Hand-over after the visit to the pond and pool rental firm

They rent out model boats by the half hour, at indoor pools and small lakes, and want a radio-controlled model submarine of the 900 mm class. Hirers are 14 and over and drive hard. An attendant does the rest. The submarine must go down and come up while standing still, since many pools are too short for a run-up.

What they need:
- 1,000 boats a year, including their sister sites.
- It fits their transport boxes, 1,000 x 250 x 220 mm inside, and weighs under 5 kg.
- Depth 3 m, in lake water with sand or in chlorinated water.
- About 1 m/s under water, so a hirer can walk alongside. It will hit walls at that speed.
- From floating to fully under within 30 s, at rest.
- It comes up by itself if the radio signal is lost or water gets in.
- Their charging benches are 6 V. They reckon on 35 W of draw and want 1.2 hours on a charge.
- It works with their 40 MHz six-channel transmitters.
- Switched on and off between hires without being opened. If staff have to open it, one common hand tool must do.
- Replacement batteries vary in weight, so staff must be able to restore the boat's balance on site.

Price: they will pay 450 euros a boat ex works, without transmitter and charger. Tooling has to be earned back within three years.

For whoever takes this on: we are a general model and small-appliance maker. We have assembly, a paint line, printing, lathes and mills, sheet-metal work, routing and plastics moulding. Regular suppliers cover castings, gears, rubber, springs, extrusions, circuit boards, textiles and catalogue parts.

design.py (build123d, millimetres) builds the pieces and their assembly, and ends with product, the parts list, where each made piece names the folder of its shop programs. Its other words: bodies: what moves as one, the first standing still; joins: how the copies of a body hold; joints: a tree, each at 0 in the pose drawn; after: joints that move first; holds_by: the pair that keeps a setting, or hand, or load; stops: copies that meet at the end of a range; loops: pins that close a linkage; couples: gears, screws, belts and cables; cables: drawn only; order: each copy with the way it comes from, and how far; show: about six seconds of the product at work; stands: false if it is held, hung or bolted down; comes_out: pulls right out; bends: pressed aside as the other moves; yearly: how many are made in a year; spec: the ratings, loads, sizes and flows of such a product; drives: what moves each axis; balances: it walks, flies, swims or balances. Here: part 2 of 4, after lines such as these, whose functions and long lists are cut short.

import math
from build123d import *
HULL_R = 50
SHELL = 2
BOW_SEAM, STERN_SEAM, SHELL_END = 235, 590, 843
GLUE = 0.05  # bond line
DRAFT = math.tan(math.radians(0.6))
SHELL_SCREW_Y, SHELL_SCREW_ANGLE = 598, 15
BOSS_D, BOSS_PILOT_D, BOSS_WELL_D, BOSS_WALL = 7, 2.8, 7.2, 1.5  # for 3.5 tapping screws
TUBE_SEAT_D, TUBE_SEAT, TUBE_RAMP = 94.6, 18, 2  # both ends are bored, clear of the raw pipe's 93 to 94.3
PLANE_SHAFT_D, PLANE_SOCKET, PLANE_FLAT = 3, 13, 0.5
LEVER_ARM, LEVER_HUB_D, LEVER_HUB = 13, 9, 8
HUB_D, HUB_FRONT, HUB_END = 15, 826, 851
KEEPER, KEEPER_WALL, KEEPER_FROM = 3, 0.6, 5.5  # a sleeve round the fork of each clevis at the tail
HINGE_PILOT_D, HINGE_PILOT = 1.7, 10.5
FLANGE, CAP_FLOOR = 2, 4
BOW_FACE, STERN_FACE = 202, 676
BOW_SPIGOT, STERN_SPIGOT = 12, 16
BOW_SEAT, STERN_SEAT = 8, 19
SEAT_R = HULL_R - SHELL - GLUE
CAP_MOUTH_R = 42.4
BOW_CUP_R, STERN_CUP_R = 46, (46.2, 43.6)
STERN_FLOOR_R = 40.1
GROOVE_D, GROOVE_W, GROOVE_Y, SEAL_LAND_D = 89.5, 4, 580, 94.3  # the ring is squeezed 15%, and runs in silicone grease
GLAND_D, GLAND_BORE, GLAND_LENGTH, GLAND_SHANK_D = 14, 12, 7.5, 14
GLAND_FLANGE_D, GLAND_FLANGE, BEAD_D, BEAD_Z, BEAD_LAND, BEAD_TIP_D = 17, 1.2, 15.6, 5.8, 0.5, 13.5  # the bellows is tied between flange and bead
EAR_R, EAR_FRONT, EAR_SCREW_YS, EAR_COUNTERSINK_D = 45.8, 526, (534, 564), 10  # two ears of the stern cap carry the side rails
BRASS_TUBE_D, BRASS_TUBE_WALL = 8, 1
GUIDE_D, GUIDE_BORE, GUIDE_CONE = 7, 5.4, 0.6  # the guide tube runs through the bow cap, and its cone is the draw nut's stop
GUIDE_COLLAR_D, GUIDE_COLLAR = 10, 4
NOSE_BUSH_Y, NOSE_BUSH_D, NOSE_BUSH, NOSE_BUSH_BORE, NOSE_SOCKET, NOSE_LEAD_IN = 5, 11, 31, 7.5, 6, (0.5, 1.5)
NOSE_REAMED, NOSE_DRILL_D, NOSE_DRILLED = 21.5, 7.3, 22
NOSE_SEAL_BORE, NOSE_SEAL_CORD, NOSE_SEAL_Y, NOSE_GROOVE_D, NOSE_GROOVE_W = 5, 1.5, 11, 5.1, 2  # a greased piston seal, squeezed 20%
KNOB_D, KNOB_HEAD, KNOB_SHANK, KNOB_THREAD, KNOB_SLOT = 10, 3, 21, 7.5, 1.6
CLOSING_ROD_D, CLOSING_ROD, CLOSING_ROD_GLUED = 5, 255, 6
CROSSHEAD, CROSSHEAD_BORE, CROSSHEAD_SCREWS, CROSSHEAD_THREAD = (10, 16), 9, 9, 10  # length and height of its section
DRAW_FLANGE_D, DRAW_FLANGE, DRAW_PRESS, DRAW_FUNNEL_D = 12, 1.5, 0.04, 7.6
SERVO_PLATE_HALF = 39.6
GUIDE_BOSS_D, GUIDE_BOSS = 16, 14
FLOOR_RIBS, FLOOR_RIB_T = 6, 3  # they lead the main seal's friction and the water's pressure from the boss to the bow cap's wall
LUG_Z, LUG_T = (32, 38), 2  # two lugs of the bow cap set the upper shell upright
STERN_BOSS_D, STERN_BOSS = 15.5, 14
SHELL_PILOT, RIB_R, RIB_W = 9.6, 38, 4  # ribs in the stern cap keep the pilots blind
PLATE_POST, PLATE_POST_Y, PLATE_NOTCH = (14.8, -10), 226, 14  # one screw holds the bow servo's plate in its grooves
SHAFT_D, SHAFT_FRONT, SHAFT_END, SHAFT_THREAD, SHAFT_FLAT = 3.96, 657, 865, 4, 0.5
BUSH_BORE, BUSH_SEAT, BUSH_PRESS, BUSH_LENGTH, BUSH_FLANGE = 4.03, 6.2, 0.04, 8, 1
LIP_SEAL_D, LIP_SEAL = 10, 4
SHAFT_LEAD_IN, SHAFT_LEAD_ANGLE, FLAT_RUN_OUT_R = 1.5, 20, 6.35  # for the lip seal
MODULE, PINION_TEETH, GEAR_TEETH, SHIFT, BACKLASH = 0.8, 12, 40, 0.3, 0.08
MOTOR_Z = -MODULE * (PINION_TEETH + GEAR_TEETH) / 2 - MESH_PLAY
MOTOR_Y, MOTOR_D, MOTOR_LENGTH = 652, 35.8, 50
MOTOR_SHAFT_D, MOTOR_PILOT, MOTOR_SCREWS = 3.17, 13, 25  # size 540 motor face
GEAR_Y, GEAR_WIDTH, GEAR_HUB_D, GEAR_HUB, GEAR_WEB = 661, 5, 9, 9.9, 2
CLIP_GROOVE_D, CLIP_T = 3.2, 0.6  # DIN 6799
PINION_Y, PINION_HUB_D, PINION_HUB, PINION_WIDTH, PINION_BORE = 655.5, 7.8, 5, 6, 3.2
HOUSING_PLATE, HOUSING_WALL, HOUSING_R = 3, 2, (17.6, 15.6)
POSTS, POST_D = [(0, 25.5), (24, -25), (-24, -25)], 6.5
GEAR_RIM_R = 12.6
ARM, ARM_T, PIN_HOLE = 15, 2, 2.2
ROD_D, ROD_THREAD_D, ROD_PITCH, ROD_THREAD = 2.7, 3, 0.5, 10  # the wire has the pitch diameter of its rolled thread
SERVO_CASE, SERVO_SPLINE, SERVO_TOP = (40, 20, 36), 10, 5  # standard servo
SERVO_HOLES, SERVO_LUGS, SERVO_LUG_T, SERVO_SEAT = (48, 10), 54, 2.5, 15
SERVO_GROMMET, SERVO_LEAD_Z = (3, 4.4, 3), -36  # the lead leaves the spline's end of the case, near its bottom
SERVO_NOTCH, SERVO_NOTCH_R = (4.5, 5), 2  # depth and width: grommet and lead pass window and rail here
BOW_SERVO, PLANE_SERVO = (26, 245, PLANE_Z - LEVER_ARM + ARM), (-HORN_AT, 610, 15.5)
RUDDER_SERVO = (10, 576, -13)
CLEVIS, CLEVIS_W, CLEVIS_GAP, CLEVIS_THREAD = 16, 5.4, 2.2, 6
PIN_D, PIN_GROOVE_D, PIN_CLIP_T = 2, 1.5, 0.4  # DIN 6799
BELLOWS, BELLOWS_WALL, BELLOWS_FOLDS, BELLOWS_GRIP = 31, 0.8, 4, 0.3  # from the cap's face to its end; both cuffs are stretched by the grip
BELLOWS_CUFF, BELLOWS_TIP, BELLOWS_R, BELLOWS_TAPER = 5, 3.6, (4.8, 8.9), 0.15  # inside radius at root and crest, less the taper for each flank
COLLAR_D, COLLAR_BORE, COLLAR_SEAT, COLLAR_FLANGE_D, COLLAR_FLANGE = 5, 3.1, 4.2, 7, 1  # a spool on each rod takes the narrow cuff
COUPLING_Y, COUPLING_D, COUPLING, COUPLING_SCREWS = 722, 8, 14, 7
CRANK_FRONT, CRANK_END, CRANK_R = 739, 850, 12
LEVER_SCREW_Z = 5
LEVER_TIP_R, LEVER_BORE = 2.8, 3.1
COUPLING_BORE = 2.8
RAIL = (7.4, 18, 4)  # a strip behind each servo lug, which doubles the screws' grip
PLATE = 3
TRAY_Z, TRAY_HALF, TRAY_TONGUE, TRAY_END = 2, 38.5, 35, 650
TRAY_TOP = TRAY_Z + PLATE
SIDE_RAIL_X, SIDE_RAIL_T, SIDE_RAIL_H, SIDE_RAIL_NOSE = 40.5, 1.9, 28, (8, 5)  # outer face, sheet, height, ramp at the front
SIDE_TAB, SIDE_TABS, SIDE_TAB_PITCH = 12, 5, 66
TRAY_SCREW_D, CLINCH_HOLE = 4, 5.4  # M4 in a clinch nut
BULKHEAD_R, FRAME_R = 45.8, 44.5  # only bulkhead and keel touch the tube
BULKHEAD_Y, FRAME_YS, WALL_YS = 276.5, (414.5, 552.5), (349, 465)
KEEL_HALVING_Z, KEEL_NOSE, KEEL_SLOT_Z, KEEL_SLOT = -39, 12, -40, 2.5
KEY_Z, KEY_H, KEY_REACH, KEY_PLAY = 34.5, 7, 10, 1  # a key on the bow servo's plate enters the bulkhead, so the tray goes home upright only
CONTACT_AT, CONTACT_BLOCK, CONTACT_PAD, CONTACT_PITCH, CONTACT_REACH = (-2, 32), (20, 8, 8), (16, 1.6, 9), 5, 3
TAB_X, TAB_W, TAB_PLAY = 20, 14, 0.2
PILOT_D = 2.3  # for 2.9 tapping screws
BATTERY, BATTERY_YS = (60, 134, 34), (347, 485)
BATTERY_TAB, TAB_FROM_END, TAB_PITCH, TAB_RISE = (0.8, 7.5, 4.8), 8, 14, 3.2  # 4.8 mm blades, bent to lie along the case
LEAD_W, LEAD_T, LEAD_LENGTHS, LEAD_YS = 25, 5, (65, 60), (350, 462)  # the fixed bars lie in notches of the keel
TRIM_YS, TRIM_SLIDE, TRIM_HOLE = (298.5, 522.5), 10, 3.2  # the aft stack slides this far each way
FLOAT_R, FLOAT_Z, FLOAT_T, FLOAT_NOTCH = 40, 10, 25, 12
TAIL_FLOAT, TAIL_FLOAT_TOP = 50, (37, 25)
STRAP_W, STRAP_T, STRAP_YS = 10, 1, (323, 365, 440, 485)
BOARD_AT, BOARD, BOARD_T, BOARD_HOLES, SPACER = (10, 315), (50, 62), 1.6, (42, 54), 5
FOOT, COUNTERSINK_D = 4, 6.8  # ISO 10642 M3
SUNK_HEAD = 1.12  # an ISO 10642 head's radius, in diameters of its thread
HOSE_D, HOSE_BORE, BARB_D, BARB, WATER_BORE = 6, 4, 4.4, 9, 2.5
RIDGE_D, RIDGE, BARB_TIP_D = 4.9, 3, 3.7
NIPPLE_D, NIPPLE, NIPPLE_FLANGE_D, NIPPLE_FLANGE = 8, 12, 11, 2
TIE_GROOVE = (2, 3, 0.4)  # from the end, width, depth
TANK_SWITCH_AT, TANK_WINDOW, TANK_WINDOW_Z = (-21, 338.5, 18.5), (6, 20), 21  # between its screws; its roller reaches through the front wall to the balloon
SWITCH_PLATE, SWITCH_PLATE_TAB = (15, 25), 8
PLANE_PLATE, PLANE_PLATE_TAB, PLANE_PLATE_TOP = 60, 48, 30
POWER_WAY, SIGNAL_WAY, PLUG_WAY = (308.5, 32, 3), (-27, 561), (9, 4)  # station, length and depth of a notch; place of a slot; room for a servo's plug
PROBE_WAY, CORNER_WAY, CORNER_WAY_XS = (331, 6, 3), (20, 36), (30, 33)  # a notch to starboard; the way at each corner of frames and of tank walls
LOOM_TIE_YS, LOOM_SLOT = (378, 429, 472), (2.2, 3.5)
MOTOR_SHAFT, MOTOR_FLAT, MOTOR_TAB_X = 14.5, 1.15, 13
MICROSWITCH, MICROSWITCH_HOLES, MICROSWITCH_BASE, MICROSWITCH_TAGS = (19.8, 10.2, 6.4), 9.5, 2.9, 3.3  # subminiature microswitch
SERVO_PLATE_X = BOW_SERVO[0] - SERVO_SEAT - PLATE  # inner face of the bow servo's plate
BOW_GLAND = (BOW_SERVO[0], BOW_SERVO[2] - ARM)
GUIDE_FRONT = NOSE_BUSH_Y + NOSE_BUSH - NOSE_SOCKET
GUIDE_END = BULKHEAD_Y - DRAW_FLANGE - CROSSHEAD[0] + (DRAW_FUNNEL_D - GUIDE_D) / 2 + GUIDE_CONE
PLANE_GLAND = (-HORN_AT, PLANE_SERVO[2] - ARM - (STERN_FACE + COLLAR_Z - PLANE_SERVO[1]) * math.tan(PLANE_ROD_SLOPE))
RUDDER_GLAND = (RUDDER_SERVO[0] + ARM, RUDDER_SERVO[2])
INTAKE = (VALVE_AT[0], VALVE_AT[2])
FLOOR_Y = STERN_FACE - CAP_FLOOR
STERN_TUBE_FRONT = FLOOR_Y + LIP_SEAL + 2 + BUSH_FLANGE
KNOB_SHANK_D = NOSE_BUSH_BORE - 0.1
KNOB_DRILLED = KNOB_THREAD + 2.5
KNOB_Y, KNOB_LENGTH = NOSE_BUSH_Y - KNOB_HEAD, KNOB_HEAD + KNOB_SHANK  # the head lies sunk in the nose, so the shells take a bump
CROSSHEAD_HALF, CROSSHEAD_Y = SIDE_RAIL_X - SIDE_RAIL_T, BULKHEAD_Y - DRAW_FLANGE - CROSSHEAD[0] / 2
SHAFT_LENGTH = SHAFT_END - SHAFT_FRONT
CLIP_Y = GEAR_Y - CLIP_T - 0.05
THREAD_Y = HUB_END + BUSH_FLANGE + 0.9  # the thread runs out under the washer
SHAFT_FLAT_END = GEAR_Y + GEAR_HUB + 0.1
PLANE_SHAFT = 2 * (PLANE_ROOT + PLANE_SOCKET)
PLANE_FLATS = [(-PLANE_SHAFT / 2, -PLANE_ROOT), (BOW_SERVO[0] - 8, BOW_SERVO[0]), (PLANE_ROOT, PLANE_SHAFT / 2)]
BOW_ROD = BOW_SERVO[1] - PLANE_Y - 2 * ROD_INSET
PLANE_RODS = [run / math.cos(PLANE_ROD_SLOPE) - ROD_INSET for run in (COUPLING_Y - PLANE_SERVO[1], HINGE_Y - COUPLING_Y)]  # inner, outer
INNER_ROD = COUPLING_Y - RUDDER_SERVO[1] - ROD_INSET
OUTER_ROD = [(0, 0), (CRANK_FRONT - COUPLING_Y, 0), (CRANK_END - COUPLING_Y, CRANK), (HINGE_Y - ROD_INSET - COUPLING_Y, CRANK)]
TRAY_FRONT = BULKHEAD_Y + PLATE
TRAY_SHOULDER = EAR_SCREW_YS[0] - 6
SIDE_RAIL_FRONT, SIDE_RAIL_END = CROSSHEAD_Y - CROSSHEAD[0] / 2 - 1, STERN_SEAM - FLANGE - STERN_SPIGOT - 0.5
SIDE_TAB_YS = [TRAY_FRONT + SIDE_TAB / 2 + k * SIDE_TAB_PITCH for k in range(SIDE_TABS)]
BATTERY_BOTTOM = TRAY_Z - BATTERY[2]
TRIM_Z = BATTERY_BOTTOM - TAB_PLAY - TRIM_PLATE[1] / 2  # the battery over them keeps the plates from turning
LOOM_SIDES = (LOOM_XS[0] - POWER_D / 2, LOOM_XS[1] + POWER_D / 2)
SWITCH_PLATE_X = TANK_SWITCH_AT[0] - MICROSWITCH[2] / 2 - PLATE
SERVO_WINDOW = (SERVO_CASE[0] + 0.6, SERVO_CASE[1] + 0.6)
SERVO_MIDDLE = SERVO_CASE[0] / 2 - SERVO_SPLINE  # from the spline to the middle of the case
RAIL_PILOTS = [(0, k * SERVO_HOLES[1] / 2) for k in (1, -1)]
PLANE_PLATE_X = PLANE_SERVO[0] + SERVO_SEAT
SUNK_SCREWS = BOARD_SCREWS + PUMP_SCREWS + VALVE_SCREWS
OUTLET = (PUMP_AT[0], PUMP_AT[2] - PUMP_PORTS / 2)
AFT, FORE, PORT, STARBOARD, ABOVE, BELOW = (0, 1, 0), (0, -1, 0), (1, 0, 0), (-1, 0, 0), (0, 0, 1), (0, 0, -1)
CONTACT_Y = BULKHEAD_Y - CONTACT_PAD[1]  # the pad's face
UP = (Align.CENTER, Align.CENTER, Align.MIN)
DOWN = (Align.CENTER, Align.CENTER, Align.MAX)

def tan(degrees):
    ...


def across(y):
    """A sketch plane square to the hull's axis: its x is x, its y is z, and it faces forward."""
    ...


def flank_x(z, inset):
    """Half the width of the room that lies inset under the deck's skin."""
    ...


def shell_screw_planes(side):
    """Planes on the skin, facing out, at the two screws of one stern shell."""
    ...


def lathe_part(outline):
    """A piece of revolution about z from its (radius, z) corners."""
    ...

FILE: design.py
def make_bow_cap():
    """Axis along y, origin at the bow seam."""
    face, mouth = BOW_FACE - BOW_SEAM, FLANGE + BOW_SPIGOT
    floor = face + CAP_FLOOR
    spigot, floor_r = TUBE_SEAT_D / 2 - GLUE, CAP_MOUTH_R - (mouth - floor) * tan(1)
    with BuildPart() as cap:
        with BuildSketch():
            with BuildLine() as wall:
                Polyline((0, face), (BOW_CUP_R - 0.4, face), (BOW_CUP_R, -BOW_SEAT), (SEAT_R - BOW_SEAT * tan(1), -BOW_SEAT), (SEAT_R, 0),
                         (HULL_R, 0), (HULL_R, FLANGE), (spigot, FLANGE), (spigot - BOW_SPIGOT * DRAFT, mouth - 1), (spigot - 0.7, mouth),
                         (CAP_MOUTH_R, mouth), (floor_r, floor), (0, floor), close=True)
                fillet([v for v in wall.vertices() if v.X > 1 and v.Y < floor + 0.1], 2)
            make_face()
        revolve(axis=Axis.Y)
        for x in (SERVO_PLATE_X - 1.3, SERVO_PLATE_X + PLATE + 1.3):  # grooves for the servo plate
            for side in (1, -1):
                for y, thick, reach in ((floor - 1, 2.5, SERVO_PLATE_HALF - 4), (mouth - 3, 1.6, SERVO_PLATE_HALF - 3)):
                    with BuildSketch(across(y)):
                        with Locations((x, side * (reach + 42.5) / 2)):
                            Rectangle(thick, 42.5 - reach)
                loft()
        with Locations(across(floor)):
            with Locations(PLATE_POST):
                post = PLATE_POST_Y - BOW_SEAM - floor
                Cone(BOSS_D / 2, BOSS_D / 2 + post * DRAFT, post, align=DOWN)
                Cone(BOSS_PILOT_D / 2 + 0.05, BOSS_PILOT_D / 2 + 0.05 - post * DRAFT, post, align=DOWN, mode=Mode.SUBTRACT)
        for side in (1, -1):  # lugs between the upper shell's flanks
            for y, less in ((0, 0), (-BOW_SEAT, BOW_SEAT * DRAFT)):
                outer = [(flank_x(z, SHELL + GLUE) - less, z) for z in (LUG_Z[0] - 1, LUG_Z[1] - less)]
                with BuildSketch(across(y)):
                    Polygon(*[(side * x, z) for x, z in outer + [(x - LUG_T + 2 * less, z) for x, z in outer[::-1]]][::side], align=None)
            loft()
        with BuildSketch(across(face)):
            with PolarLocations(0, FLOOR_RIBS, 90):
                Rectangle(BOW_CUP_R - 2.5, FLOOR_RIB_T, align=(Align.MIN, Align.CENTER))
        extrude(amount=GUIDE_BOSS, taper=0.6)
        with Locations(across(face)):
            Cone(GUIDE_BOSS_D / 2, GUIDE_BOSS_D / 2 - 0.2, GUIDE_BOSS, align=UP)
        with Locations(across(floor)):
            with Locations(BOW_GLAND):
                Cylinder(GLAND_SHANK_D / 2 + GLUE, CAP_FLOOR, align=UP, mode=Mode.SUBTRACT)
            glued = CAP_FLOOR + GUIDE_BOSS
            Cone(GUIDE_D / 2 + 0.02, GUIDE_D / 2 + 0.02 + glued * DRAFT, glued, align=UP, mode=Mode.SUBTRACT)
    return cap.part


def ear_screw_planes(origin=0.0):
    """Planes on the stern cap's ears, facing out, at the side rails' screws."""
    return [Plane(origin=(side * EAR_R, y - origin, 0), x_dir=AFT, z_dir=(side, 0, 0)) for side in (1, -1) for y in EAR_SCREW_YS]


def ears(machined):
    """A side rail is screwed to the milled inside of each. As moulded, that face runs on to the cap's floor."""
    front, mouth, floor = EAR_FRONT - STERN_SEAM, -FLANGE - STERN_SPIGOT, FLOOR_Y - STERN_SEAM
    half, tip_r, root = SIDE_RAIL_H / 2, EAR_R - (mouth - front) * DRAFT, CAP_MOUTH_R + 0.5
    with BuildPart() as pair:
        with BuildSketch():
            Polygon((0, front), (tip_r - 1.5, front), (tip_r, front + 3), (EAR_R, mouth), (root, mouth + 1), (root, floor + 1), (0, floor + 1), align=None)
        revolve(axis=Axis.Y)
        with BuildSketch(Plane.YZ):
            side = [(front, half - 2), (front + 2, half - 0.5), (mouth, half), (floor + 1, half + 1)]
            Polygon(*[(y, -z) for y, z in side], *side[::-1], align=None)
        extrude(amount=HULL_R, both=True, mode=Mode.INTERSECT)
        with BuildSketch():
            flat = [(SIDE_RAIL_X + 1, front), *[(SIDE_RAIL_X - (y - front) * DRAFT, y) for y in (front + 2, floor + 1)]]
            Polygon(*flat, *[(-x, y) for x, y in flat[::-1]], align=None)
            if machined:
                with Locations((0, mouth)):
                    Rectangle(2 * SIDE_RAIL_X, mouth - front, align=(Align.CENTER, Align.MAX))
        extrude(amount=HULL_R, both=True, mode=Mode.SUBTRACT)
    return pair.part


def make_stern_cap(machined=True):
    """Axis along y, origin at the stern seam. It carries the whole drive and the tray."""
    face, floor, mouth = STERN_FACE - STERN_SEAM, FLOOR_Y - STERN_SEAM, -FLANGE - STERN_SPIGOT
    land, groove = SEAL_LAND_D / 2, GROOVE_Y - STERN_SEAM
    if machined:
        spigot = [(land, -FLANGE), (land, groove + GROOVE_W / 2), (GROOVE_D / 2, groove + GROOVE_W / 2), (GROOVE_D / 2, groove - GROOVE_W / 2),
                  (land, groove - GROOVE_W / 2), (land, mouth + 2), (land - 0.8, mouth)]
    else:
        spigot = [(land + 0.5, -FLANGE), (land + 0.3, mouth)]
    with BuildPart() as cap:
        with BuildSketch():
            with BuildLine() as wall:
                Polyline((0, face), (STERN_CUP_R[1], face), (STERN_CUP_R[0], STERN_SEAT), (SEAT_R - STERN_SEAT * DRAFT, STERN_SEAT), (SEAT_R, 0),
                         (HULL_R, 0), (HULL_R, -FLANGE), *spigot, (CAP_MOUTH_R, mouth), (CAP_MOUTH_R - 0.4, STERN_SEAT),
                         (STERN_FLOOR_R, floor), (0, floor), close=True)
                fillet([v for v in wall.vertices() if v.X > 1 and v.Y > floor - 0.1], 1.5)
            make_face()
        revolve(axis=Axis.Y)
        add(ears(machined))
        for angle in (SHELL_SCREW_ANGLE, -SHELL_SCREW_ANGLE, 180 + SHELL_SCREW_ANGLE, 180 - SHELL_SCREW_ANGLE):
            front = SHELL_SCREW_Y - STERN_SEAM - RIB_W
            for y in (front, floor + 1):
                grow = (y - front) * tan(0.5)
                with BuildSketch(across(y)):
                    with PolarLocations(RIB_R - grow, 1, angle):
                        Rectangle(CAP_MOUTH_R - RIB_R + grow, RIB_W + 2 * grow, align=(Align.MIN, Align.CENTER))
            loft()
        with Locations(across(floor)):
            Cylinder(HOUSING_R[0] - 0.1, 1.5, align=UP)  # pilot of the gear housing
            Cylinder(HOUSING_R[0] - 2.6, 1.5, align=UP, mode=Mode.SUBTRACT)
            with Locations(*POSTS):
                post = FLOOR_Y - MOTOR_Y - HOUSING_PLATE
                Cone(POST_D / 2 + post * DRAFT, POST_D / 2, post, align=UP)
                Cone(PILOT_D / 2 - 0.12, PILOT_D / 2 + 0.05, post, align=UP, mode=Mode.SUBTRACT)
        outside = Plane(origin=(0, face, 0), x_dir=(-1, 0, 0), z_dir=(0, 1, 0))
        with Locations(outside):
            Cone(STERN_BOSS_D / 2, STERN_BOSS_D / 2 - 0.3, STERN_BOSS, align=UP)
        with Locations(across(floor)):
            with Locations(PLANE_GLAND, RUDDER_GLAND):
                Cylinder(GLAND_SHANK_D / 2 + GLUE, CAP_FLOOR, align=DOWN, mode=Mode.SUBTRACT)
            with Locations(INTAKE):
                Cylinder(NIPPLE_D / 2 + GLUE, CAP_FLOOR, align=DOWN, mode=Mode.SUBTRACT)
            Cone(LIP_SEAL_D / 2 - 0.09, LIP_SEAL_D / 2 - 0.04, LIP_SEAL, align=DOWN, mode=Mode.SUBTRACT)
            Cylinder(2.5, LIP_SEAL + 3, align=DOWN, mode=Mode.SUBTRACT)
        seat = STERN_TUBE_FRONT - BUSH_FLANGE - STERN_SEAM
        with Locations(across(seat)):
            Cone(BRASS_TUBE_D / 2 + 0.15, BRASS_TUBE_D / 2 + 0.02, face + STERN_BOSS - seat, align=DOWN, mode=Mode.SUBTRACT)
        if machined:
            with Locations(*ear_screw_planes(STERN_SEAM)):
                CounterSinkHole(2.25, EAR_COUNTERSINK_D / 2, EAR_R - SIDE_RAIL_X + 2, 90)
            with Locations(*shell_screw_planes(1), *shell_screw_planes(-1)):
                Hole(HINGE_PILOT_D / 2, SHELL_PILOT)
    return cap.part


def make_guide_tube():
    """The draw nut comes home on its cone. From then on the closing rod's pull runs from knob to nut through this tube, and past the bow cap."""
    with BuildPart() as tube:
        with BuildSketch():
            Circle(GUIDE_D / 2)
            Circle(GUIDE_BORE / 2, mode=Mode.SUBTRACT)
        extrude(amount=GUIDE_END - GUIDE_FRONT)
        chamfer(tube.edges().group_by(Axis.Z)[-1].sort_by(SortBy.RADIUS)[-1], GUIDE_CONE)
    return tube.part


def make_guide_collar():
    """Soldered on the guide tube at a gauge from its cone, it lies on the bow cap's boss and so sets the stop."""
    with BuildPart() as collar:
        Cylinder(GUIDE_COLLAR_D / 2, GUIDE_COLLAR, align=UP)
        chamfer(collar.edges().sort_by(Axis.Z)[-1], 0.3)
        Hole(GUIDE_D / 2 + GLUE)
    return collar.part


def make_nose_bush():
    """The knob's O-ring runs in its reamed bore; the guide tube's whole end bears on the web behind it."""
    outer, bore, drilled, web, socket = NOSE_BUSH_D / 2, NOSE_BUSH_BORE / 2, NOSE_DRILL_D / 2, GUIDE_BORE / 2, GUIDE_D / 2 + GLUE
    (rise, run), floor = NOSE_LEAD_IN, NOSE_BUSH - NOSE_SOCKET
    return lathe_part([(bore + rise, 0), (outer - 0.3, 0), (outer, 0.3), (outer, NOSE_BUSH - 0.3), (outer - 0.3, NOSE_BUSH),
                       (socket + 0.3, NOSE_BUSH), (socket, NOSE_BUSH - 0.3), (socket, floor), (web, floor), (web, NOSE_DRILLED + (drilled - web) / tan(59)),
                       (drilled, NOSE_DRILLED), (drilled, NOSE_REAMED), (bore, NOSE_REAMED), (bore, run)])


def make_closing_knob():
    """The head of the closing rod, slotted for a screwdriver; z = 0 is its face. Half unscrewed and pushed, it drives the stern unit out."""
    end, shank, neck, groove = KNOB_LENGTH, KNOB_SHANK_D / 2, NOSE_GROOVE_D / 2, NOSE_SEAL_Y - KNOB_Y - NOSE_GROOVE_W / 2
    with BuildPart() as knob:
        add(lathe_part([(0, 0), (KNOB_D / 2 - 0.8, 0), (KNOB_D / 2, 0.8), (KNOB_D / 2, KNOB_HEAD), (shank, KNOB_HEAD),
                        (shank, groove), (neck, groove), (neck, groove + NOSE_GROOVE_W), (shank, groove + NOSE_GROOVE_W), (shank, end - 0.3), (shank - 0.3, end),
                        (CLOSING_ROD_D / 2, end), (CLOSING_ROD_D / 2, end - KNOB_THREAD), (2.1, end - KNOB_THREAD), (2.1, end - KNOB_DRILLED),
                        (0, end - KNOB_DRILLED - 2.1 / tan(59))]))
        Box(2 * KNOB_D, KNOB_SLOT, KNOB_SLOT, align=UP, mode=Mode.SUBTRACT)
    return knob.part


def make_draw_nut():
    """The flange lies between crosshead and bulkhead, at z = 0; the shank is knurled, and its mouth is a funnel for the closing rod and the seat of the guide tube."""
    r, thread, length = (CROSSHEAD_BORE + DRAW_PRESS) / 2, CLOSING_ROD_D / 2, CROSSHEAD[0]
    funnel = DRAW_FUNNEL_D / 2 - thread
    return lathe_part([(thread, -DRAW_FLANGE), (DRAW_FLANGE_D / 2, -DRAW_FLANGE), (DRAW_FLANGE_D / 2, 0), (r, 0), (r, length - 0.3),
                       (r - 0.3, length), (thread + funnel, length), (thread, length - funnel)])


def crosshead_screw_planes():
    """Planes on the crosshead's ends, facing out."""
    return [Plane(origin=(side * CROSSHEAD_HALF, 0, k * CROSSHEAD_SCREWS / 2), x_dir=AFT, z_dir=(side, 0, 0)) for side in (1, -1) for k in (1, -1)]


def make_crosshead():
    """It takes the closing rod's pull from the draw nut to both side rails."""
    with BuildPart() as bar:
        Box(2 * CROSSHEAD_HALF, *CROSSHEAD)
        with Locations(across(CROSSHEAD[0] / 2).rotated((0, 0, 180))):
            CounterSinkHole(CROSSHEAD_BORE / 2, CROSSHEAD_BORE / 2 + 0.3, counter_sink_angle=90)
        with Locations(*crosshead_screw_planes()):  # M3
            Hole(1.5, CROSSHEAD_THREAD)
            Hole(1.25, CROSSHEAD_THREAD + 2)
    return bar.part


# ======== Propeller drive

def make_stern_tube():
    length, outer, bore, seat = HUB_END - STERN_TUBE_FRONT, BRASS_TUBE_D / 2, BRASS_TUBE_D / 2 - BRASS_TUBE_WALL, BUSH_SEAT / 2
    deep = BUSH_LENGTH + 2
    return lathe_part([(seat, 0), (outer, 0), (outer, length), (seat, length), (seat, length - deep), (bore, length - deep), (bore, deep), (seat, deep)])


def make_shaft_bush():
    """z = 0 is the flange's underside."""
    r, bore = (BUSH_SEAT + BUSH_PRESS) / 2, BUSH_BORE / 2
    return lathe_part([(bore, -BUSH_FLANGE), (BRASS_TUBE_D / 2 - 0.1, -BUSH_FLANGE), (BRASS_TUBE_D / 2 - 0.1, 0), (r, 0), (r, BUSH_LENGTH - 0.6),
                       (r - 0.3, BUSH_LENGTH), (bore, BUSH_LENGTH)])


def make_propeller_shaft():
    """Along z from its front end, with a flat and a clip groove for the gear. The lip seal goes on over this end: lead-in, run-out and broken edges."""
    r, thread, clip, ground = SHAFT_D / 2, SHAFT_THREAD / 2, CLIP_Y - SHAFT_FRONT, THREAD_Y - SHAFT_FRONT
    with BuildPart() as shaft:
        add(lathe_part([(0, 0), (r - SHAFT_LEAD_IN * tan(SHAFT_LEAD_ANGLE), 0), (r, SHAFT_LEAD_IN),
                        (r, clip), (CLIP_GROOVE_D / 2, clip), (CLIP_GROOVE_D / 2, clip + CLIP_T + 0.05), (r, clip + CLIP_T + 0.05),
                        (r, ground), (thread, ground), (thread, SHAFT_LENGTH - 0.5), (thread - 0.5, SHAFT_LENGTH), (0, SHAFT_LENGTH)]))
        with Locations((thread - SHAFT_FLAT, 0, 0)):
            Box(SHAFT_D, 2 * SHAFT_D, SHAFT_FLAT_END - SHAFT_FRONT, align=(Align.MIN, Align.CENTER, Align.MIN), mode=Mode.SUBTRACT)
        with Locations((thread - SHAFT_FLAT + FLAT_RUN_OUT_R, 0, SHAFT_FLAT_END - SHAFT_FRONT)):
            Cylinder(FLAT_RUN_OUT_R, 2 * SHAFT_D, rotation=(90, 0, 0), mode=Mode.SUBTRACT)
    return shaft.part


def gear_outline(teeth, shift):
    """Involute teeth of 20 degrees, the first on x."""
    alpha = math.radians(20)
    pitch = MODULE * teeth / 2
    base, tip, root = pitch * math.cos(alpha), pitch + MODULE * (1 + shift), pitch - MODULE * (1.25 - shift)
    half = (MODULE * (math.pi / 2 + 2 * shift * math.tan(alpha)) - BACKLASH) / (2 * pitch) + math.tan(alpha) - alpha

    def flank(radius, side, k):
        roll = math.acos(min(base / radius, 1))
        angle = 2 * math.pi * k / teeth + side * (half - math.tan(roll) + roll)
        return radius * math.cos(angle), radius * math.sin(angle)

    radii = [base + (tip - base) * k / 4 for k in range(5)]
    with BuildSketch() as outline:
        with BuildLine():
            for k in range(teeth):
                for side in (-1, 1):
                    Line(flank(root, side, k), flank(base, side, k))
                    Spline(*[flank(r, side, k) for r in radii])
                RadiusArc(flank(tip, -1, k), flank(tip, 1, k), -tip)
                RadiusArc(flank(root, 1, k), flank(root, -1, k + 1), -root)
        make_face()
    return outline.sketch


def make_main_gear():
    with BuildPart() as gear:
        extrude(gear_outline(GEAR_TEETH, -SHIFT), amount=GEAR_WIDTH)
        pocket = (GEAR_WIDTH - GEAR_WEB) / 2
        for z in (0, GEAR_WIDTH - pocket):
            with Locations((0, 0, z)):
                Cylinder(GEAR_RIM_R, pocket, align=UP, mode=Mode.SUBTRACT)
        Cylinder(GEAR_HUB_D / 2, GEAR_WIDTH, align=UP)
        with Locations((0, 0, GEAR_WIDTH)):
            Cone(GEAR_HUB_D / 2, GEAR_HUB_D / 2 - 0.1, GEAR_HUB - GEAR_WIDTH, align=UP)
        with BuildSketch(Plane.XY.offset(GEAR_HUB / 2)):
            Circle(SHAFT_THREAD / 2 + 0.01)
            with Locations((SHAFT_THREAD / 2 - SHAFT_FLAT + 0.02, 0)):
                Rectangle(SHAFT_D, 2 * SHAFT_D, align=(Align.MIN, Align.CENTER), mode=Mode.SUBTRACT)
        extrude(amount=GEAR_HUB / 2, both=True, taper=-0.6, mode=Mode.SUBTRACT)
    return gear.part


def make_pinion():
    with BuildPart() as pinion:
        Cylinder(PINION_HUB_D / 2, PINION_HUB, align=UP)
        with BuildSketch(Plane.XY.offset(PINION_HUB)):
            add(gear_outline(PINION_TEETH, SHIFT))
        extrude(amount=PINION_WIDTH)
        Cylinder(PINION_BORE / 2, PINION_HUB + PINION_WIDTH, align=UP, mode=Mode.SUBTRACT)
        with BuildSketch(Plane.YZ):  # M2 for the grub screw
            with Locations((0, PINION_HUB / 2)):
                Circle(1)
        extrude(amount=PINION_HUB_D, mode=Mode.SUBTRACT)
    return pinion.part


def housing_outline(grow):
    """Round the shaft's axis and, below it, the motor's."""
    big, small = (r + grow for r in HOUSING_R)
    lean = math.degrees(math.asin((big - small) / -MOTOR_Z))
    with BuildSketch() as outline:
        with BuildLine():
            upper = CenterArc((0, 0), big, -lean, 180 + 2 * lean)
            lower = CenterArc((0, MOTOR_Z), small, 180 + lean, 180 - 2 * lean)
            Line(upper @ 1, lower @ 0)
            Line(lower @ 1, upper @ 0)
        make_face()
    return outline.sketch


def make_gear_housing():
    """The motor sits on its face at z = 0; the open side looks along -z."""
    depth = FLOOR_Y - MOTOR_Y
    with BuildPart() as housing:
        for z, grow in ((-HOUSING_PLATE, HOUSING_WALL), (-depth, HOUSING_WALL - depth * DRAFT)):
            with BuildSketch(Plane.XY.offset(z)):
                add(housing_outline(grow))
        loft()
        for z, grow in ((-HOUSING_PLATE, -depth * DRAFT), (-depth, 0)):
            with BuildSketch(Plane.XY.offset(z)):
                add(housing_outline(grow))
        loft(mode=Mode.SUBTRACT)
        with BuildSketch():
            add(housing_outline(HOUSING_WALL))
            for x, y in POSTS:
                SlotCenterPoint((0.75 * x, y - 6 * (y > 0)), (x, y), 9)
            with Locations(*POSTS):
                Circle(1.55, mode=Mode.SUBTRACT)
            with Locations((0, MOTOR_Z)):
                Circle(MOTOR_PILOT / 2 + 0.05, mode=Mode.SUBTRACT)
                with GridLocations(MOTOR_SCREWS, 0, 2, 1):
                    Circle(1.6, mode=Mode.SUBTRACT)
        extrude(amount=-HOUSING_PLATE)
    return housing.part


# ======== Steering gear

def make_plane_shaft():
    with BuildPart() as shaft:
        with BuildSketch(Plane.YZ):
            Circle(PLANE_SHAFT_D / 2)
        extrude(amount=PLANE_SHAFT / 2, both=True)
        for start, end in PLANE_FLATS:
            with Locations((start, PLANE_SHAFT_D / 2 - PLANE_FLAT, 0)):
                Box(end - start, PLANE_SHAFT_D, PLANE_SHAFT_D, align=(Align.MIN, Align.MIN, Align.CENTER), mode=Mode.SUBTRACT)
    return shaft.part


def lever_outline():
    lean = math.degrees(math.asin((LEVER_HUB_D / 2 - LEVER_TIP_R) / LEVER_ARM))
    with BuildSketch() as outline:
        with BuildLine():
            hub = CenterArc((0, 0), LEVER_HUB_D / 2, 90 - lean, 180 + 2 * lean)
            tip = CenterArc((LEVER_ARM, 0), LEVER_TIP_R, 270 + lean, 180 - 2 * lean)
            Line(hub @ 1, tip @ 0)
            Line(tip @ 1, hub @ 0)
        make_face()
    return outline.sketch


def make_plane_lever():
    with BuildPart() as lever:
        extrude(lever_outline(), amount=ARM_T)
        Cylinder(LEVER_HUB_D / 2, LEVER_HUB, align=UP)
        Hole(LEVER_BORE / 2)
        with Locations((LEVER_ARM, 0)):
            Hole(PIN_HOLE / 2 - 0.05)
        with BuildSketch(Plane.XZ):  # M3 for the grub screw
            with Locations((0, LEVER_SCREW_Z)):
                Circle(1.5)
        extrude(amount=LEVER_HUB_D, mode=Mode.SUBTRACT)
    return lever.part


def straight_rod(length, both=False):
    """Threaded at z = 0, or at both ends."""
    with BuildPart() as rod:
        Cylinder(ROD_D / 2, length, align=UP)
        with Locations(*[(0, 0, z) for z in ((0, length - ROD_THREAD) if both else (0,))]):
            Cylinder(ROD_THREAD_D / 2, ROD_THREAD, align=UP)
    return rod.part


def make_bow_pushrod():
    return straight_rod(BOW_ROD, both=True)


def make_inner_plane_rod():
    return straight_rod(PLANE_RODS[0])


def make_outer_plane_rod():
    return straight_rod(PLANE_RODS[1])


def make_inner_rudder_rod():
    return straight_rod(INNER_ROD)


def make_outer_rudder_rod():
    with BuildPart() as rod:
        with BuildLine():
            FilletPolyline(*OUTER_ROD, radius=CRANK_R)
        with BuildSketch(Plane.YZ):
            Circle(ROD_D / 2)
        sweep()
        with Locations(Plane(origin=OUTER_ROD[-1], z_dir=(1, 0, 0))):
            Cylinder(ROD_THREAD_D / 2, ROD_THREAD, align=DOWN)
    return rod.part


def make_rod_coupling():
    with BuildPart() as coupling:
        Cylinder(COUPLING_D / 2, COUPLING)
        chamfer(coupling.edges().filter_by(GeomType.CIRCLE), 0.3)
        Hole(COUPLING_BORE / 2)
        with BuildSketch(Plane.YZ):  # M2.5 for the grub screws
            with GridLocations(0, COUPLING_SCREWS, 1, 2):
                Circle(1.25)
        extrude(amount=COUPLING_D, mode=Mode.SUBTRACT)
    return coupling.part


def make_rod_collar():
    """Soldered on a pushrod, about its middle. The bellows' narrow cuff is tied between its flanges; the bore passes a rolled thread."""
    with BuildPart() as collar:
        Cylinder(COLLAR_FLANGE_D / 2, COLLAR_SEAT + 2 * COLLAR_FLANGE)
        chamfer(collar.edges().sort_by(Axis.Z)[-1], COLLAR_FLANGE / 2)
        Cylinder(COLLAR_FLANGE_D / 2, COLLAR_SEAT, mode=Mode.SUBTRACT)
        Cylinder(COLLAR_D / 2, COLLAR_SEAT)
        Hole(COLLAR_BORE / 2)
    return collar.part


def bellows_line():
    """The inside of the wall, from the wide cuff to the narrow one; z = 0 is the cap's face. The gland's bead lies in the first fold."""
    cuff, grip = (GLAND_D - BELLOWS_GRIP) / 2, (COLLAR_D - BELLOWS_GRIP) / 2
    pitch = (BELLOWS - BELLOWS_CUFF - BELLOWS_TIP) / BELLOWS_FOLDS
    folds = [(BELLOWS_R[k % 2] - BELLOWS_TAPER * k, BELLOWS_CUFF + k * pitch / 2) for k in range(1, 2 * BELLOWS_FOLDS)]
    return [(cuff, GLAND_FLANGE), (cuff, BELLOWS_CUFF), *folds, (grip, BELLOWS - BELLOWS_TIP), (grip, BELLOWS)]


def make_bellows():
    inside = [Vector(corner) for corner in bellows_line()]
    normals = [(b - a).normalized().rotate(Axis.Z, -90) for a, b in zip(inside, inside[1:])]
    outside = [corner + (n + m) * BELLOWS_WALL / (1 + n.dot(m)) for corner, n, m in zip(inside, normals[:1] + normals, normals + normals[-1:])]
    return lathe_part(inside + outside[::-1])


# ======== Tray and frames

def servo_cutout():
    """Window, notches for the lead and screw pilots for a standard servo, about the middle of its case."""
    with BuildSketch() as cutout:
        RectangleRounded(*SERVO_WINDOW, 0.5)
        RectangleRounded(SERVO_WINDOW[0] + 2 * SERVO_NOTCH[0], SERVO_NOTCH[1], SERVO_NOTCH_R)
        with GridLocations(*SERVO_HOLES, 2, 2):
            Circle(PILOT_D / 2)
    return cutout.sketch


def rail_outline():
    """The window lies toward -x."""
    with BuildSketch() as outline:
        RectangleRounded(*RAIL[:2], 1)
        with Locations((-RAIL[0] / 2, 0)):
            RectangleRounded(2 * SERVO_NOTCH[0], SERVO_NOTCH[1], SERVO_NOTCH_R, mode=Mode.SUBTRACT)
    return outline.sketch


def make_servo_rail():
    with BuildPart() as rail:
        extrude(rail_outline(), amount=RAIL[2])
        with Locations(*RAIL_PILOTS):
            Hole(PILOT_D / 2)
    return rail.part

def tray_outline():
    """x across, y from the tray's front edge."""
    def spots(points):
        return [(x, y - TRAY_FRONT) for x, y in points]

    arm_room = PLANE_SERVO[0] + 6
    with BuildSketch() as outline:
        with BuildLine() as edge:
            Polyline(*spots([(-TRAY_HALF, TRAY_FRONT), (TRAY_HALF, TRAY_FRONT), (TRAY_HALF, TRAY_SHOULDER - 4), (TRAY_TONGUE, TRAY_SHOULDER), (TRAY_TONGUE, 592),
                             (18, 602), (18, TRAY_END), (arm_room, TRAY_END), (arm_room, 594), (-TRAY_TONGUE, 594), (-TRAY_TONGUE, TRAY_SHOULDER),
                             (-TRAY_HALF, TRAY_SHOULDER - 4)]), close=True)
            fillet([v for v in edge.vertices() if v.Y > 0], 2)
        make_face()
        with GridLocations(2 * TAB_X, 0, 2, 1):
            Rectangle(TAB_W, 2 * PLATE)
        with Locations(*spots((0, y) for y in SIDE_TAB_YS)):  # tabs that lie in the side rails
            Rectangle(2 * SIDE_RAIL_X - TAB_PLAY, SIDE_TAB)
        with Locations(*spots((k * TAB_X, y + PLATE / 2) for k in (1, -1) for y in FRAME_YS + WALL_YS)):
            Rectangle(TAB_W + TAB_PLAY, PLATE + TAB_PLAY, mode=Mode.SUBTRACT)
        with Locations(*spots((k * (BATTERY[0] / 2 + 1), y) for k in (1, -1) for y in STRAP_YS)):
            RectangleRounded(3, STRAP_W + 2, 1, mode=Mode.SUBTRACT)
        with Locations(*spots([(TRAY_HALF, POWER_WAY[0])])):
            RectangleRounded(2 * POWER_WAY[2], POWER_WAY[1], 1, mode=Mode.SUBTRACT)
        with Locations(*spots([(-TRAY_HALF, PROBE_WAY[0])])):
            RectangleRounded(2 * PROBE_WAY[2], PROBE_WAY[1], 1, mode=Mode.SUBTRACT)
        with Locations(*spots((LOOM_SIDES[0], y) for y in LOOM_TIE_YS)):  # a slot and a notch for each tie round the power leads
            Rectangle(*LOOM_SLOT, align=(Align.MAX, Align.CENTER), mode=Mode.SUBTRACT)
        with Locations(*spots((LOOM_SIDES[1], y) for y in LOOM_TIE_YS)):
            Rectangle(2 * LOOM_SLOT[0], LOOM_SLOT[1], align=(Align.MIN, Align.CENTER), mode=Mode.SUBTRACT)
        with Locations(*spots([(SWITCH_PLATE_X + PLATE / 2, WALL_YS[0] - SWITCH_PLATE[0] / 2)])):
            Rectangle(PLATE + TAB_PLAY, SWITCH_PLATE_TAB + TAB_PLAY, mode=Mode.SUBTRACT)
        with Locations(*spots([SIGNAL_WAY])):
            RectangleRounded(*PLUG_WAY, 1, mode=Mode.SUBTRACT)
        with Locations(*spots([(RUDDER_SERVO[0] - SERVO_MIDDLE, RUDDER_SERVO[1])])):
            add(servo_cutout(), mode=Mode.SUBTRACT)
        with Locations(*spots([(PLANE_PLATE_X + PLATE / 2, PLANE_SERVO[1] + SERVO_MIDDLE)])):
            Rectangle(PLATE + TAB_PLAY, PLANE_PLATE_TAB + TAB_PLAY, mode=Mode.SUBTRACT)
    return outline.sketch


def plate(outline):
    with BuildPart() as piece:
        extrude(outline, amount=PLATE)
    return piece.part


def make_tray():
    with BuildPart() as tray:
        extrude(tray_outline(), amount=PLATE)
        with Locations(*[Plane(origin=(x, y - TRAY_FRONT, 0), z_dir=(0, 0, -1)) for x, y in SUNK_SCREWS]):  # flush over the batteries
            CounterSinkHole(1.7, COUNTERSINK_D / 2, counter_sink_angle=90)
    return tray.part


def side_rail_outline():
    """x along the hull from the rail's front, y up."""
    length, half, (run, rise) = SIDE_RAIL_END - SIDE_RAIL_FRONT, SIDE_RAIL_H / 2, SIDE_RAIL_NOSE
    with BuildSketch() as outline:
        with BuildLine() as edge:
            Polyline((0, rise - half), (run, -half), (length - 3, -half), (length, 3 - half), (length, half - 3), (length - 3, half), (run, half), (0, half - rise), close=True)
            fillet(edge.vertices(), 2)
        make_face()
        with Locations(*[(y - SIDE_RAIL_FRONT, TRAY_Z + PLATE / 2) for y in SIDE_TAB_YS]):
            Rectangle(SIDE_TAB + TAB_PLAY, PLATE + TAB_PLAY, mode=Mode.SUBTRACT)
        with Locations((CROSSHEAD_Y - SIDE_RAIL_FRONT, 0)):
            with GridLocations(0, CROSSHEAD_SCREWS, 1, 2):
                Circle(1.6, mode=Mode.SUBTRACT)
        with Locations(*[(y - SIDE_RAIL_FRONT, 0) for y in EAR_SCREW_YS]):
            Circle(CLINCH_HOLE / 2, mode=Mode.SUBTRACT)
    return outline.sketch


def make_side_rail():
    """Two of them carry the loaded tray when it is drawn out, and pull the stern cap home."""
    with BuildPart() as rail:
        extrude(side_rail_outline(), amount=SIDE_RAIL_T)
    return rail.part


def keel_outline():
    """x along the hull from the bulkhead's front face, y up. The tray slides into the tube on it."""
    def along(y):
        return y - BULKHEAD_Y

    bottom, step, end = -BULKHEAD_R, along(FRAME_YS[1]) - TAB_PLAY / 2, along(SIDE_RAIL_END)
    with BuildSketch() as outline:
        Polygon((-KEEL_NOSE, BATTERY_BOTTOM), (-KEEL_NOSE, KEEL_HALVING_Z + 2), (0, bottom), (end, bottom), (end, KEEL_HALVING_Z),
                (step, KEEL_HALVING_Z), (step, BATTERY_BOTTOM), align=None)
        with Locations(*[(along(y) + PLATE / 2, KEEL_HALVING_Z) for y in (BULKHEAD_Y, FRAME_YS[0])]):
            Rectangle(PLATE + TAB_PLAY, FRAME_R, align=(Align.CENTER, Align.MIN), mode=Mode.SUBTRACT)
        for y, length in zip(LEAD_YS, LEAD_LENGTHS):
            with Locations((along(y), BATTERY_BOTTOM)):
                Rectangle(length + 2 * TAB_PLAY, 2 * LEAD_T, mode=Mode.SUBTRACT)
        with Locations(*[(along(y), KEEL_SLOT_Z - KEEL_SLOT / 2) for y in STRAP_YS]):
            RectangleRounded(STRAP_W + 3, KEEL_SLOT, 1, mode=Mode.SUBTRACT)
        with Locations((along(TRIM_YS[0]), TRIM_Z)):  # for the studs of the trim plates
            Circle(TRIM_HOLE / 2, mode=Mode.SUBTRACT)
        with Locations((along(TRIM_YS[1]), TRIM_Z)):
            SlotCenterToCenter(2 * TRIM_SLIDE, TRIM_HOLE, mode=Mode.SUBTRACT)
    return outline.sketch


def make_keel():
    return plate(keel_outline())


def keel_notch():
    with BuildSketch() as notch:
        with Locations((0, KEEL_HALVING_Z)):
            Rectangle(PLATE + TAB_PLAY, FRAME_R, align=(Align.CENTER, Align.MAX))
    return notch.sketch


def bulkhead_outline():
    with BuildSketch() as outline:
        Circle(BULKHEAD_R)
        Circle(CLOSING_ROD_D / 2 + 1, mode=Mode.SUBTRACT)
        add(keel_notch(), mode=Mode.SUBTRACT)
        with Locations(*[(k * TAB_X, TRAY_Z + PLATE / 2) for k in (1, -1)]):
            Rectangle(TAB_W + TAB_PLAY, PLATE + TAB_PLAY, mode=Mode.SUBTRACT)
        with Locations((BULKHEAD_R, 0), (-BULKHEAD_R, 0)):  # for the side rails
            Rectangle(2 * (BULKHEAD_R - TRAY_HALF), SIDE_RAIL_H + TAB_PLAY, mode=Mode.SUBTRACT)
        with Locations((SERVO_PLATE_X + PLATE / 2, KEY_Z)):
            Rectangle(PLATE + 2 * KEY_PLAY, KEY_H + 2 * KEY_PLAY, mode=Mode.SUBTRACT)
        with Locations(CONTACT_AT):  # for the contact pad's lead and plug
            RectangleRounded(*PLUG_WAY, 1, mode=Mode.SUBTRACT)
    return outline.sketch


def make_bulkhead():
    return plate(bulkhead_outline())


def half_frame(side, edge, way_x):
    """A segment of the tube's section, above (1) or below (-1) the tray, with two tabs and, at each corner, a way for side rail and cables."""
    with BuildSketch() as outline:
        Circle(FRAME_R)
        with Locations((0, edge - side * FRAME_R)):
            Rectangle(3 * FRAME_R, 2 * FRAME_R, mode=Mode.SUBTRACT)
        with Locations(*[(k * TAB_X, TRAY_Z + PLATE / 2 + side / 2) for k in (1, -1)]):
            Rectangle(TAB_W, PLATE + 1)
        with Locations(*[(k * (way_x + CORNER_WAY[0] / 2), edge) for k in (1, -1)]):
            RectangleRounded(*CORNER_WAY, 3, mode=Mode.SUBTRACT)
    return outline.sketch


def frame_outline():
    with BuildSketch() as outline:
        add(half_frame(-1, TRAY_Z, CORNER_WAY_XS[0]))
        add(keel_notch(), mode=Mode.SUBTRACT)
    return outline.sketch


def make_frame():
    return plate(frame_outline())


def tank_wall_outline():
    """Both walls are alike: the aft one carries the nipple, and the tank switch reaches through the front one."""
    with BuildSketch() as outline:
        add(half_frame(1, TRAY_TOP, CORNER_WAY_XS[1]))
        with Locations(OUTLET):
            Circle(NIPPLE_D / 2 + GLUE, mode=Mode.SUBTRACT)
        with Locations((TANK_SWITCH_AT[0], TANK_WINDOW_Z)):
            RectangleRounded(*TANK_WINDOW, 1, mode=Mode.SUBTRACT)
    return outline.sketch


def make_tank_wall():
    return plate(tank_wall_outline())


def switch_plate_outline():
    """It stands in the tray against the front tank wall: x along the hull from that wall, y up."""
    with BuildSketch() as outline:
        with Locations((0, TRAY_TOP)):
            Rectangle(*SWITCH_PLATE, align=(Align.MAX, Align.MIN))
        fillet(outline.vertices().group_by(Axis.Y)[-1].sort_by(Axis.X)[0], 3)
        with Locations((-SWITCH_PLATE[0] / 2, TRAY_Z)):
            Rectangle(SWITCH_PLATE_TAB, PLATE, align=(Align.CENTER, Align.MIN))
        with Locations((TANK_SWITCH_AT[1] - WALL_YS[0], TANK_SWITCH_AT[2])):
            with GridLocations(0, MICROSWITCH_HOLES, 1, 2):
                Circle(1.2, mode=Mode.SUBTRACT)
    return outline.sketch


def make_switch_plate():
    return plate(switch_plate_outline())


def bow_servo_plate_outline():
    """x along the hull from the cap's floor, y up."""
    floor = BOW_FACE + CAP_FLOOR
    middle = BOW_SERVO[1] - SERVO_MIDDLE - floor
    guided, end = BOW_SEAM + FLANGE + BOW_SPIGOT - floor - 3, middle + SERVO_LUGS / 2 + 1
    shelf, tip, low, high = CONTACT_Y - CONTACT_REACH - floor, BULKHEAD_Y + KEY_REACH - floor, KEY_Z - KEY_H / 2, KEY_Z + KEY_H / 2
    with BuildSketch() as outline:
        with BuildLine() as edge:
            Polyline((0, -SERVO_PLATE_HALF), (guided, -SERVO_PLATE_HALF), (end, BOW_SERVO[2] - 16), (end, BOW_SERVO[2] + 4), (shelf, low - 5), (shelf, low),
                     (tip - 4, low), (tip, low + 2), (tip, high - 2), (tip - 4, high), (shelf, high), (guided, SERVO_PLATE_HALF), (0, SERVO_PLATE_HALF), close=True)
            fillet([v for v in edge.vertices() if v.Y < 0 or v.X < 1], 3)
        make_face()
        with Locations((middle, BOW_SERVO[2])):
            add(servo_cutout(), mode=Mode.SUBTRACT)
        with Locations((PLATE_POST_Y - floor, PLATE_POST[1] - 1)):  # for the washer that holds it
            RectangleRounded(end, PLATE_NOTCH + 2, 1, align=(Align.MIN, Align.CENTER), mode=Mode.SUBTRACT)
    return outline.sketch


def make_bow_servo_plate():
    return plate(bow_servo_plate_outline())


def stern_servo_plate_outline():
    """x along the hull from the middle of the servo, y up."""
    with BuildSketch() as outline:
        with Locations((0, TRAY_TOP)):
            Rectangle(PLANE_PLATE, PLANE_PLATE_TOP - TRAY_TOP, align=(Align.CENTER, Align.MIN))
        fillet(outline.vertices().group_by(Axis.Y)[-1], 3)
        with Locations((0, TRAY_Z)):
            Rectangle(PLANE_PLATE_TAB, PLATE, align=(Align.CENTER, Align.MIN))
        with Locations((0, PLANE_SERVO[2])):
            add(servo_cutout(), mode=Mode.SUBTRACT)
    return outline.sketch


def make_stern_servo_plate():
    return plate(stern_servo_plate_outline())


def barb_outline(start):
    """From its foot at z = start over the ridge, behind which the hose is tied, to its tip."""
    tip = start + BARB
    return [(BARB_D / 2, start), (BARB_D / 2, tip - RIDGE), (RIDGE_D / 2, tip - RIDGE), (RIDGE_D / 2, tip - RIDGE + 0.5), (BARB_TIP_D / 2, tip)]


def nipple_outline():
    """z = 0 is the flange's underside: the barb lies above it, the shank with its tying groove below."""
    r, flange = NIPPLE_D / 2, NIPPLE_FLANGE_D / 2
    low, high, neck = TIE_GROOVE[0] - NIPPLE, TIE_GROOVE[0] + TIE_GROOVE[1] - NIPPLE, r - TIE_GROOVE[2]
    return [(WATER_BORE / 2, -NIPPLE), (r - 0.5, -NIPPLE), (r, 0.5 - NIPPLE), (r, low), (neck, low), (neck, high), (r, high),
            (r, 0), (flange, 0), (flange, NIPPLE_FLANGE), *barb_outline(NIPPLE_FLANGE), (WATER_BORE / 2, NIPPLE_FLANGE + BARB)]


def make_nipple():
    return lathe_part(nipple_outline())


def float_outline():
    with BuildSketch() as outline:
        Circle(FLOAT_R)
        with Locations((0, FLOAT_Z)):
            Rectangle(2 * FLOAT_R, 2 * FLOAT_R, align=(Align.CENTER, Align.MAX), mode=Mode.SUBTRACT)
        with Locations(*[(k * FLOAT_R, FLOAT_Z) for k in (1, -1)]):  # clear of the intake
            RectangleRounded(2 * (FLOAT_R - INTAKE[0]) + FLOAT_NOTCH, 2 * FLOAT_NOTCH, 3, mode=Mode.SUBTRACT)
    return outline.sketch


def make_float():
    """Closed-cell foam, high on the outside of each cap."""
    with BuildPart() as foam:
        extrude(float_outline(), amount=FLOAT_T)
    return foam.part


def tail_float_outline():
    """x along the hull from the stern float, y up."""
    bottom = BRASS_TUBE_D / 2 + GLUE
    with BuildSketch() as outline:
        Polygon((0, bottom), (TAIL_FLOAT, bottom), (TAIL_FLOAT, TAIL_FLOAT_TOP[1]), (0, TAIL_FLOAT_TOP[0]), align=None)
    return outline.sketch


def make_tail_float():
    """More foam, which stands on the stern tube and adds to the reserve buoyancy."""
    with BuildPart() as foam:
        extrude(tail_float_outline(), amount=FLOAT_T)
    return foam.part


def make_dive_board():
    with BuildPart() as board:
        with BuildSketch():
            RectangleRounded(*BOARD, 2)
            with GridLocations(*BOARD_HOLES, 2, 2):
                Circle(1.6, mode=Mode.SUBTRACT)
        extrude(amount=BOARD_T)
    return board.part



def pan_screw(d, length, head_d, head, point=0.0):
    """The origin is under the head, the shank points along -z; a tapping screw has a point."""
    tip = [(0, -length), (0.1 * d, -length), (d / 2, point - length)] if point else [(0, -length), (0.38 * d, -length), (d / 2, 0.12 * d - length)]
    with BuildPart() as screw:
        add(lathe_part([*tip, (d / 2, 0), (head_d / 2, 0), (head_d / 2, 0.5 * head), (0.3 * head_d, head), (0, head)]))
        with Locations((0, 0, head)):
            for turn in (0, 90):
                Box(0.5 * head_d, 0.12 * head_d, head, rotation=(0, 0, turn), mode=Mode.SUBTRACT)
    return screw.part


def tapping_screw(d, length):
    return pan_screw(d, length, 1.9 * d, 0.83 * d, 0.8 * d)


def sunk_screw(d, length):
    """Its origin is in the head's face."""
    r, key = d / 2, 0.36 * d
    return lathe_part([(0, -length), (0.39 * d, -length), (r, 0.11 * d - length), (r, -0.62 * d), (SUNK_HEAD * d, 0), (key, 0), (key, -0.47 * d), (0, -0.47 * d)])


def clinch_nut():
    """M4; z = 0 is the sheet's face."""
    return lathe_part([(2, -0.9), (CLINCH_HOLE / 2, -0.9), (CLINCH_HOLE / 2, 0), (3.95, 0), (3.95, 2), (2, 2)])


def grub_screw(d, length):
    with BuildPart() as screw:
        add(lathe_part([(0, -length), (0.38 * d, -length), (d / 2, 0.12 * d - length), (d / 2, 0), (0, 0)]))
        with BuildSketch():
            RegularPolygon(d / 4, 6, major_radius=False)
        extrude(amount=-0.39 * length, mode=Mode.SUBTRACT)
    return screw.part


def ring(bore, outside, thick):
    return lathe_part([(bore / 2, 0), (outside / 2, 0), (outside / 2, thick), (bore / 2, thick)])


def o_ring(bore, cord):
    with BuildPart() as seal:
        Torus((bore + cord) / 2, cord / 2)
    return seal.part


def hex_nut(d, flats, height):
    with BuildPart() as nut:
        with BuildSketch():
            RegularPolygon(flats / 2, 6, major_radius=False)
            Circle(d / 2, mode=Mode.SUBTRACT)
        extrude(amount=height)
    return nut.part


def nyloc_nut():
    """M3."""
    with BuildPart() as nut:
        add(hex_nut(3, 5.5, 2.4))
        add(lathe_part([(1.5, 2.4), (2.6, 2.4), (2.2, 4), (1.5, 4)]))
    return nut.part


def e_clip(groove, outside, thick):
    """It opens toward x."""
    with BuildPart() as clip:
        with BuildSketch():
            Circle(outside / 2)
            Circle(groove / 2, mode=Mode.SUBTRACT)
            Polygon((0, -0.42 * groove), (outside, -0.56 * groove), (outside, 0.56 * groove), (0, 0.42 * groove), align=None, mode=Mode.SUBTRACT)
        extrude(amount=thick)
    return clip.part


def make_clevis_pin():
    """The origin is under the head; the groove for its clip lies beyond the clevis."""
    r, neck, groove = PIN_D / 2, PIN_GROOVE_D / 2, -CLEVIS_W - 0.1
    back = groove - PIN_CLIP_T - 0.05
    return lathe_part([(0, 0.8), (1.8, 0.8), (1.8, 0), (r, 0), (r, groove), (neck, groove), (neck, back), (r, back), (r, -6.6), (r - 0.2, -6.8), (0, -6.8)])


def make_lip_seal():
    lip, r = SHAFT_D / 2 - 0.1, LIP_SEAL_D / 2
    return lathe_part([(2.6, 0), (r, 0), (r, LIP_SEAL), (r - 1, LIP_SEAL), (r - 1, 1), (3.2, 1), (2.8, LIP_SEAL - 0.5), (lip, LIP_SEAL - 0.5), (lip, LIP_SEAL - 1.3)])


def threaded_rod(d, length):
    r, tip = d / 2, 0.12 * d
    return lathe_part([(0, 0), (r, 0), (r, tip - length), (r - tip, -length), (0, -length)])


def make_motor_case():
    """The face is z = 0, the shaft points along z."""
    with BuildPart() as case:
        add(lathe_part([(MOTOR_SHAFT_D / 2 + 0.02, 3), (MOTOR_PILOT / 2, 3), (MOTOR_PILOT / 2, 0), (MOTOR_D / 2 - 1, 0), (MOTOR_D / 2, -1), (MOTOR_D / 2, -MOTOR_LENGTH),
                        (5, -MOTOR_LENGTH), (5, -MOTOR_LENGTH - 4), (MOTOR_SHAFT_D / 2 + 0.02, -MOTOR_LENGTH - 4), (MOTOR_SHAFT_D / 2 + 0.02, -MOTOR_LENGTH + 3),
                        (12, -MOTOR_LENGTH + 3), (12, -6), (MOTOR_SHAFT_D / 2 + 0.02, -6)]))
        with GridLocations(MOTOR_SCREWS, 0, 2, 1):
            Cylinder(1.5, 5, align=DOWN, mode=Mode.SUBTRACT)
        with Locations((0, 8, -MOTOR_LENGTH)):
            with GridLocations(2 * MOTOR_TAB_X, 0, 2, 1):
                Box(0.5, 4, 5, align=DOWN)
    return case.part


def make_motor_rotor():
    with BuildPart() as rotor:
        r = MOTOR_SHAFT_D / 2
        add(lathe_part([(0, MOTOR_SHAFT), (r, MOTOR_SHAFT), (r, -6.1), (11.5, -6.1), (11.5, -36), (4, -36), (4, -MOTOR_LENGTH + 3.1),
                        (r, -MOTOR_LENGTH + 3.1), (r, -MOTOR_LENGTH - 4), (0, -MOTOR_LENGTH - 4)]))
        with Locations((MOTOR_FLAT, 0, 3.5)):
            Box(2, 4, MOTOR_SHAFT, align=(Align.MIN, Align.CENTER, Align.MIN), mode=Mode.SUBTRACT)
    return rotor.part


def make_servo_case():
    """The origin is on the spline, in the arm's middle plane; the case lies along x, under it."""
    with BuildPart() as case:
        with BuildSketch(Plane.XY.offset(-SERVO_TOP)):
            with Locations((SERVO_MIDDLE, 0)):
                RectangleRounded(*SERVO_CASE[:2], 1.5)
        extrude(amount=-SERVO_CASE[2])
        with BuildSketch(Plane.XY.offset(-SERVO_SEAT)):
            with Locations((SERVO_MIDDLE, 0)):
                RectangleRounded(SERVO_LUGS, SERVO_CASE[1] - 2, 2)
                with GridLocations(*SERVO_HOLES, 2, 2):
                    Circle(1.6, mode=Mode.SUBTRACT)
        extrude(amount=SERVO_LUG_T)
        with Locations((0, 0, -SERVO_TOP)):
            Cylinder(6.5, 1.5, align=UP)
        with Locations((-SERVO_SPLINE, 0, SERVO_LEAD_Z)):
            Box(*SERVO_GROMMET, align=(Align.MAX, Align.CENTER, Align.CENTER))
        with Locations((0, 0, -SERVO_TOP - 6)):
            Cylinder(3.03, 8, align=UP, mode=Mode.SUBTRACT)
    return case.part


def make_servo_arm():
    """Output spline with its arm, which points along x."""
    with BuildPart() as arm:
        with BuildSketch():
            Circle(4.5)
            with Locations((ARM, 0)):
                Circle(2.6)
            Polygon((0, -4), (ARM, -2.6), (ARM, 2.6), (0, 4), align=None)
            with Locations((ARM, 0)):
                Circle(PIN_HOLE / 2 - 0.05, mode=Mode.SUBTRACT)
        extrude(amount=ARM_T / 2, both=True)
        Cylinder(4.5, SERVO_TOP - 1.6, align=DOWN)
        Cylinder(3, SERVO_TOP + 5.9, align=DOWN)
        Cylinder(2.4, 2.2, align=UP)
    return arm.part


def make_clevis():
    """The pin's axis is z, the rod leaves along x."""
    with BuildPart() as clevis:
        with BuildSketch():
            Circle(CLEVIS_W / 2)
            Rectangle(8.5, CLEVIS_W, align=(Align.MIN, Align.CENTER))
        extrude(amount=CLEVIS_W / 2, both=True)
        with Locations(Plane.YZ.offset(8.5)):
            Cone(CLEVIS_W / 2 - 0.1, 2.4, CLEVIS - 8.5, align=UP)
        Box(14, 2 * CLEVIS_W, CLEVIS_GAP, mode=Mode.SUBTRACT)
        Hole(PIN_D / 2 + 0.03)
        with Locations(Plane.YZ.offset(CLEVIS)):
            Hole(ROD_THREAD_D / 2, CLEVIS_THREAD + 1.5)
    return clevis.part


def make_clevis_keeper():
    """Stretched round a clevis, along x from its pin."""
    with BuildPart() as keeper:
        with BuildSketch(Plane.YZ.offset(KEEPER_FROM)):
            RectangleRounded(CLEVIS_W + 2 * KEEPER_WALL, CLEVIS_W + 2 * KEEPER_WALL, KEEPER_WALL)
            Rectangle(CLEVIS_W - 0.1, CLEVIS_W - 0.1, mode=Mode.SUBTRACT)
        extrude(amount=KEEPER)
    return keeper.part


def battery_tab():
    """The origin is at the bend: the blade points along -y, and its post stands on the case toward -x."""
    thick, _, width = BATTERY_TAB
    with BuildPart() as tab:
        Box(*BATTERY_TAB, align=(Align.CENTER, Align.MAX, Align.CENTER))
        Box(TAB_RISE, thick, width, align=(Align.MAX, Align.MAX, Align.CENTER))
    return tab.part
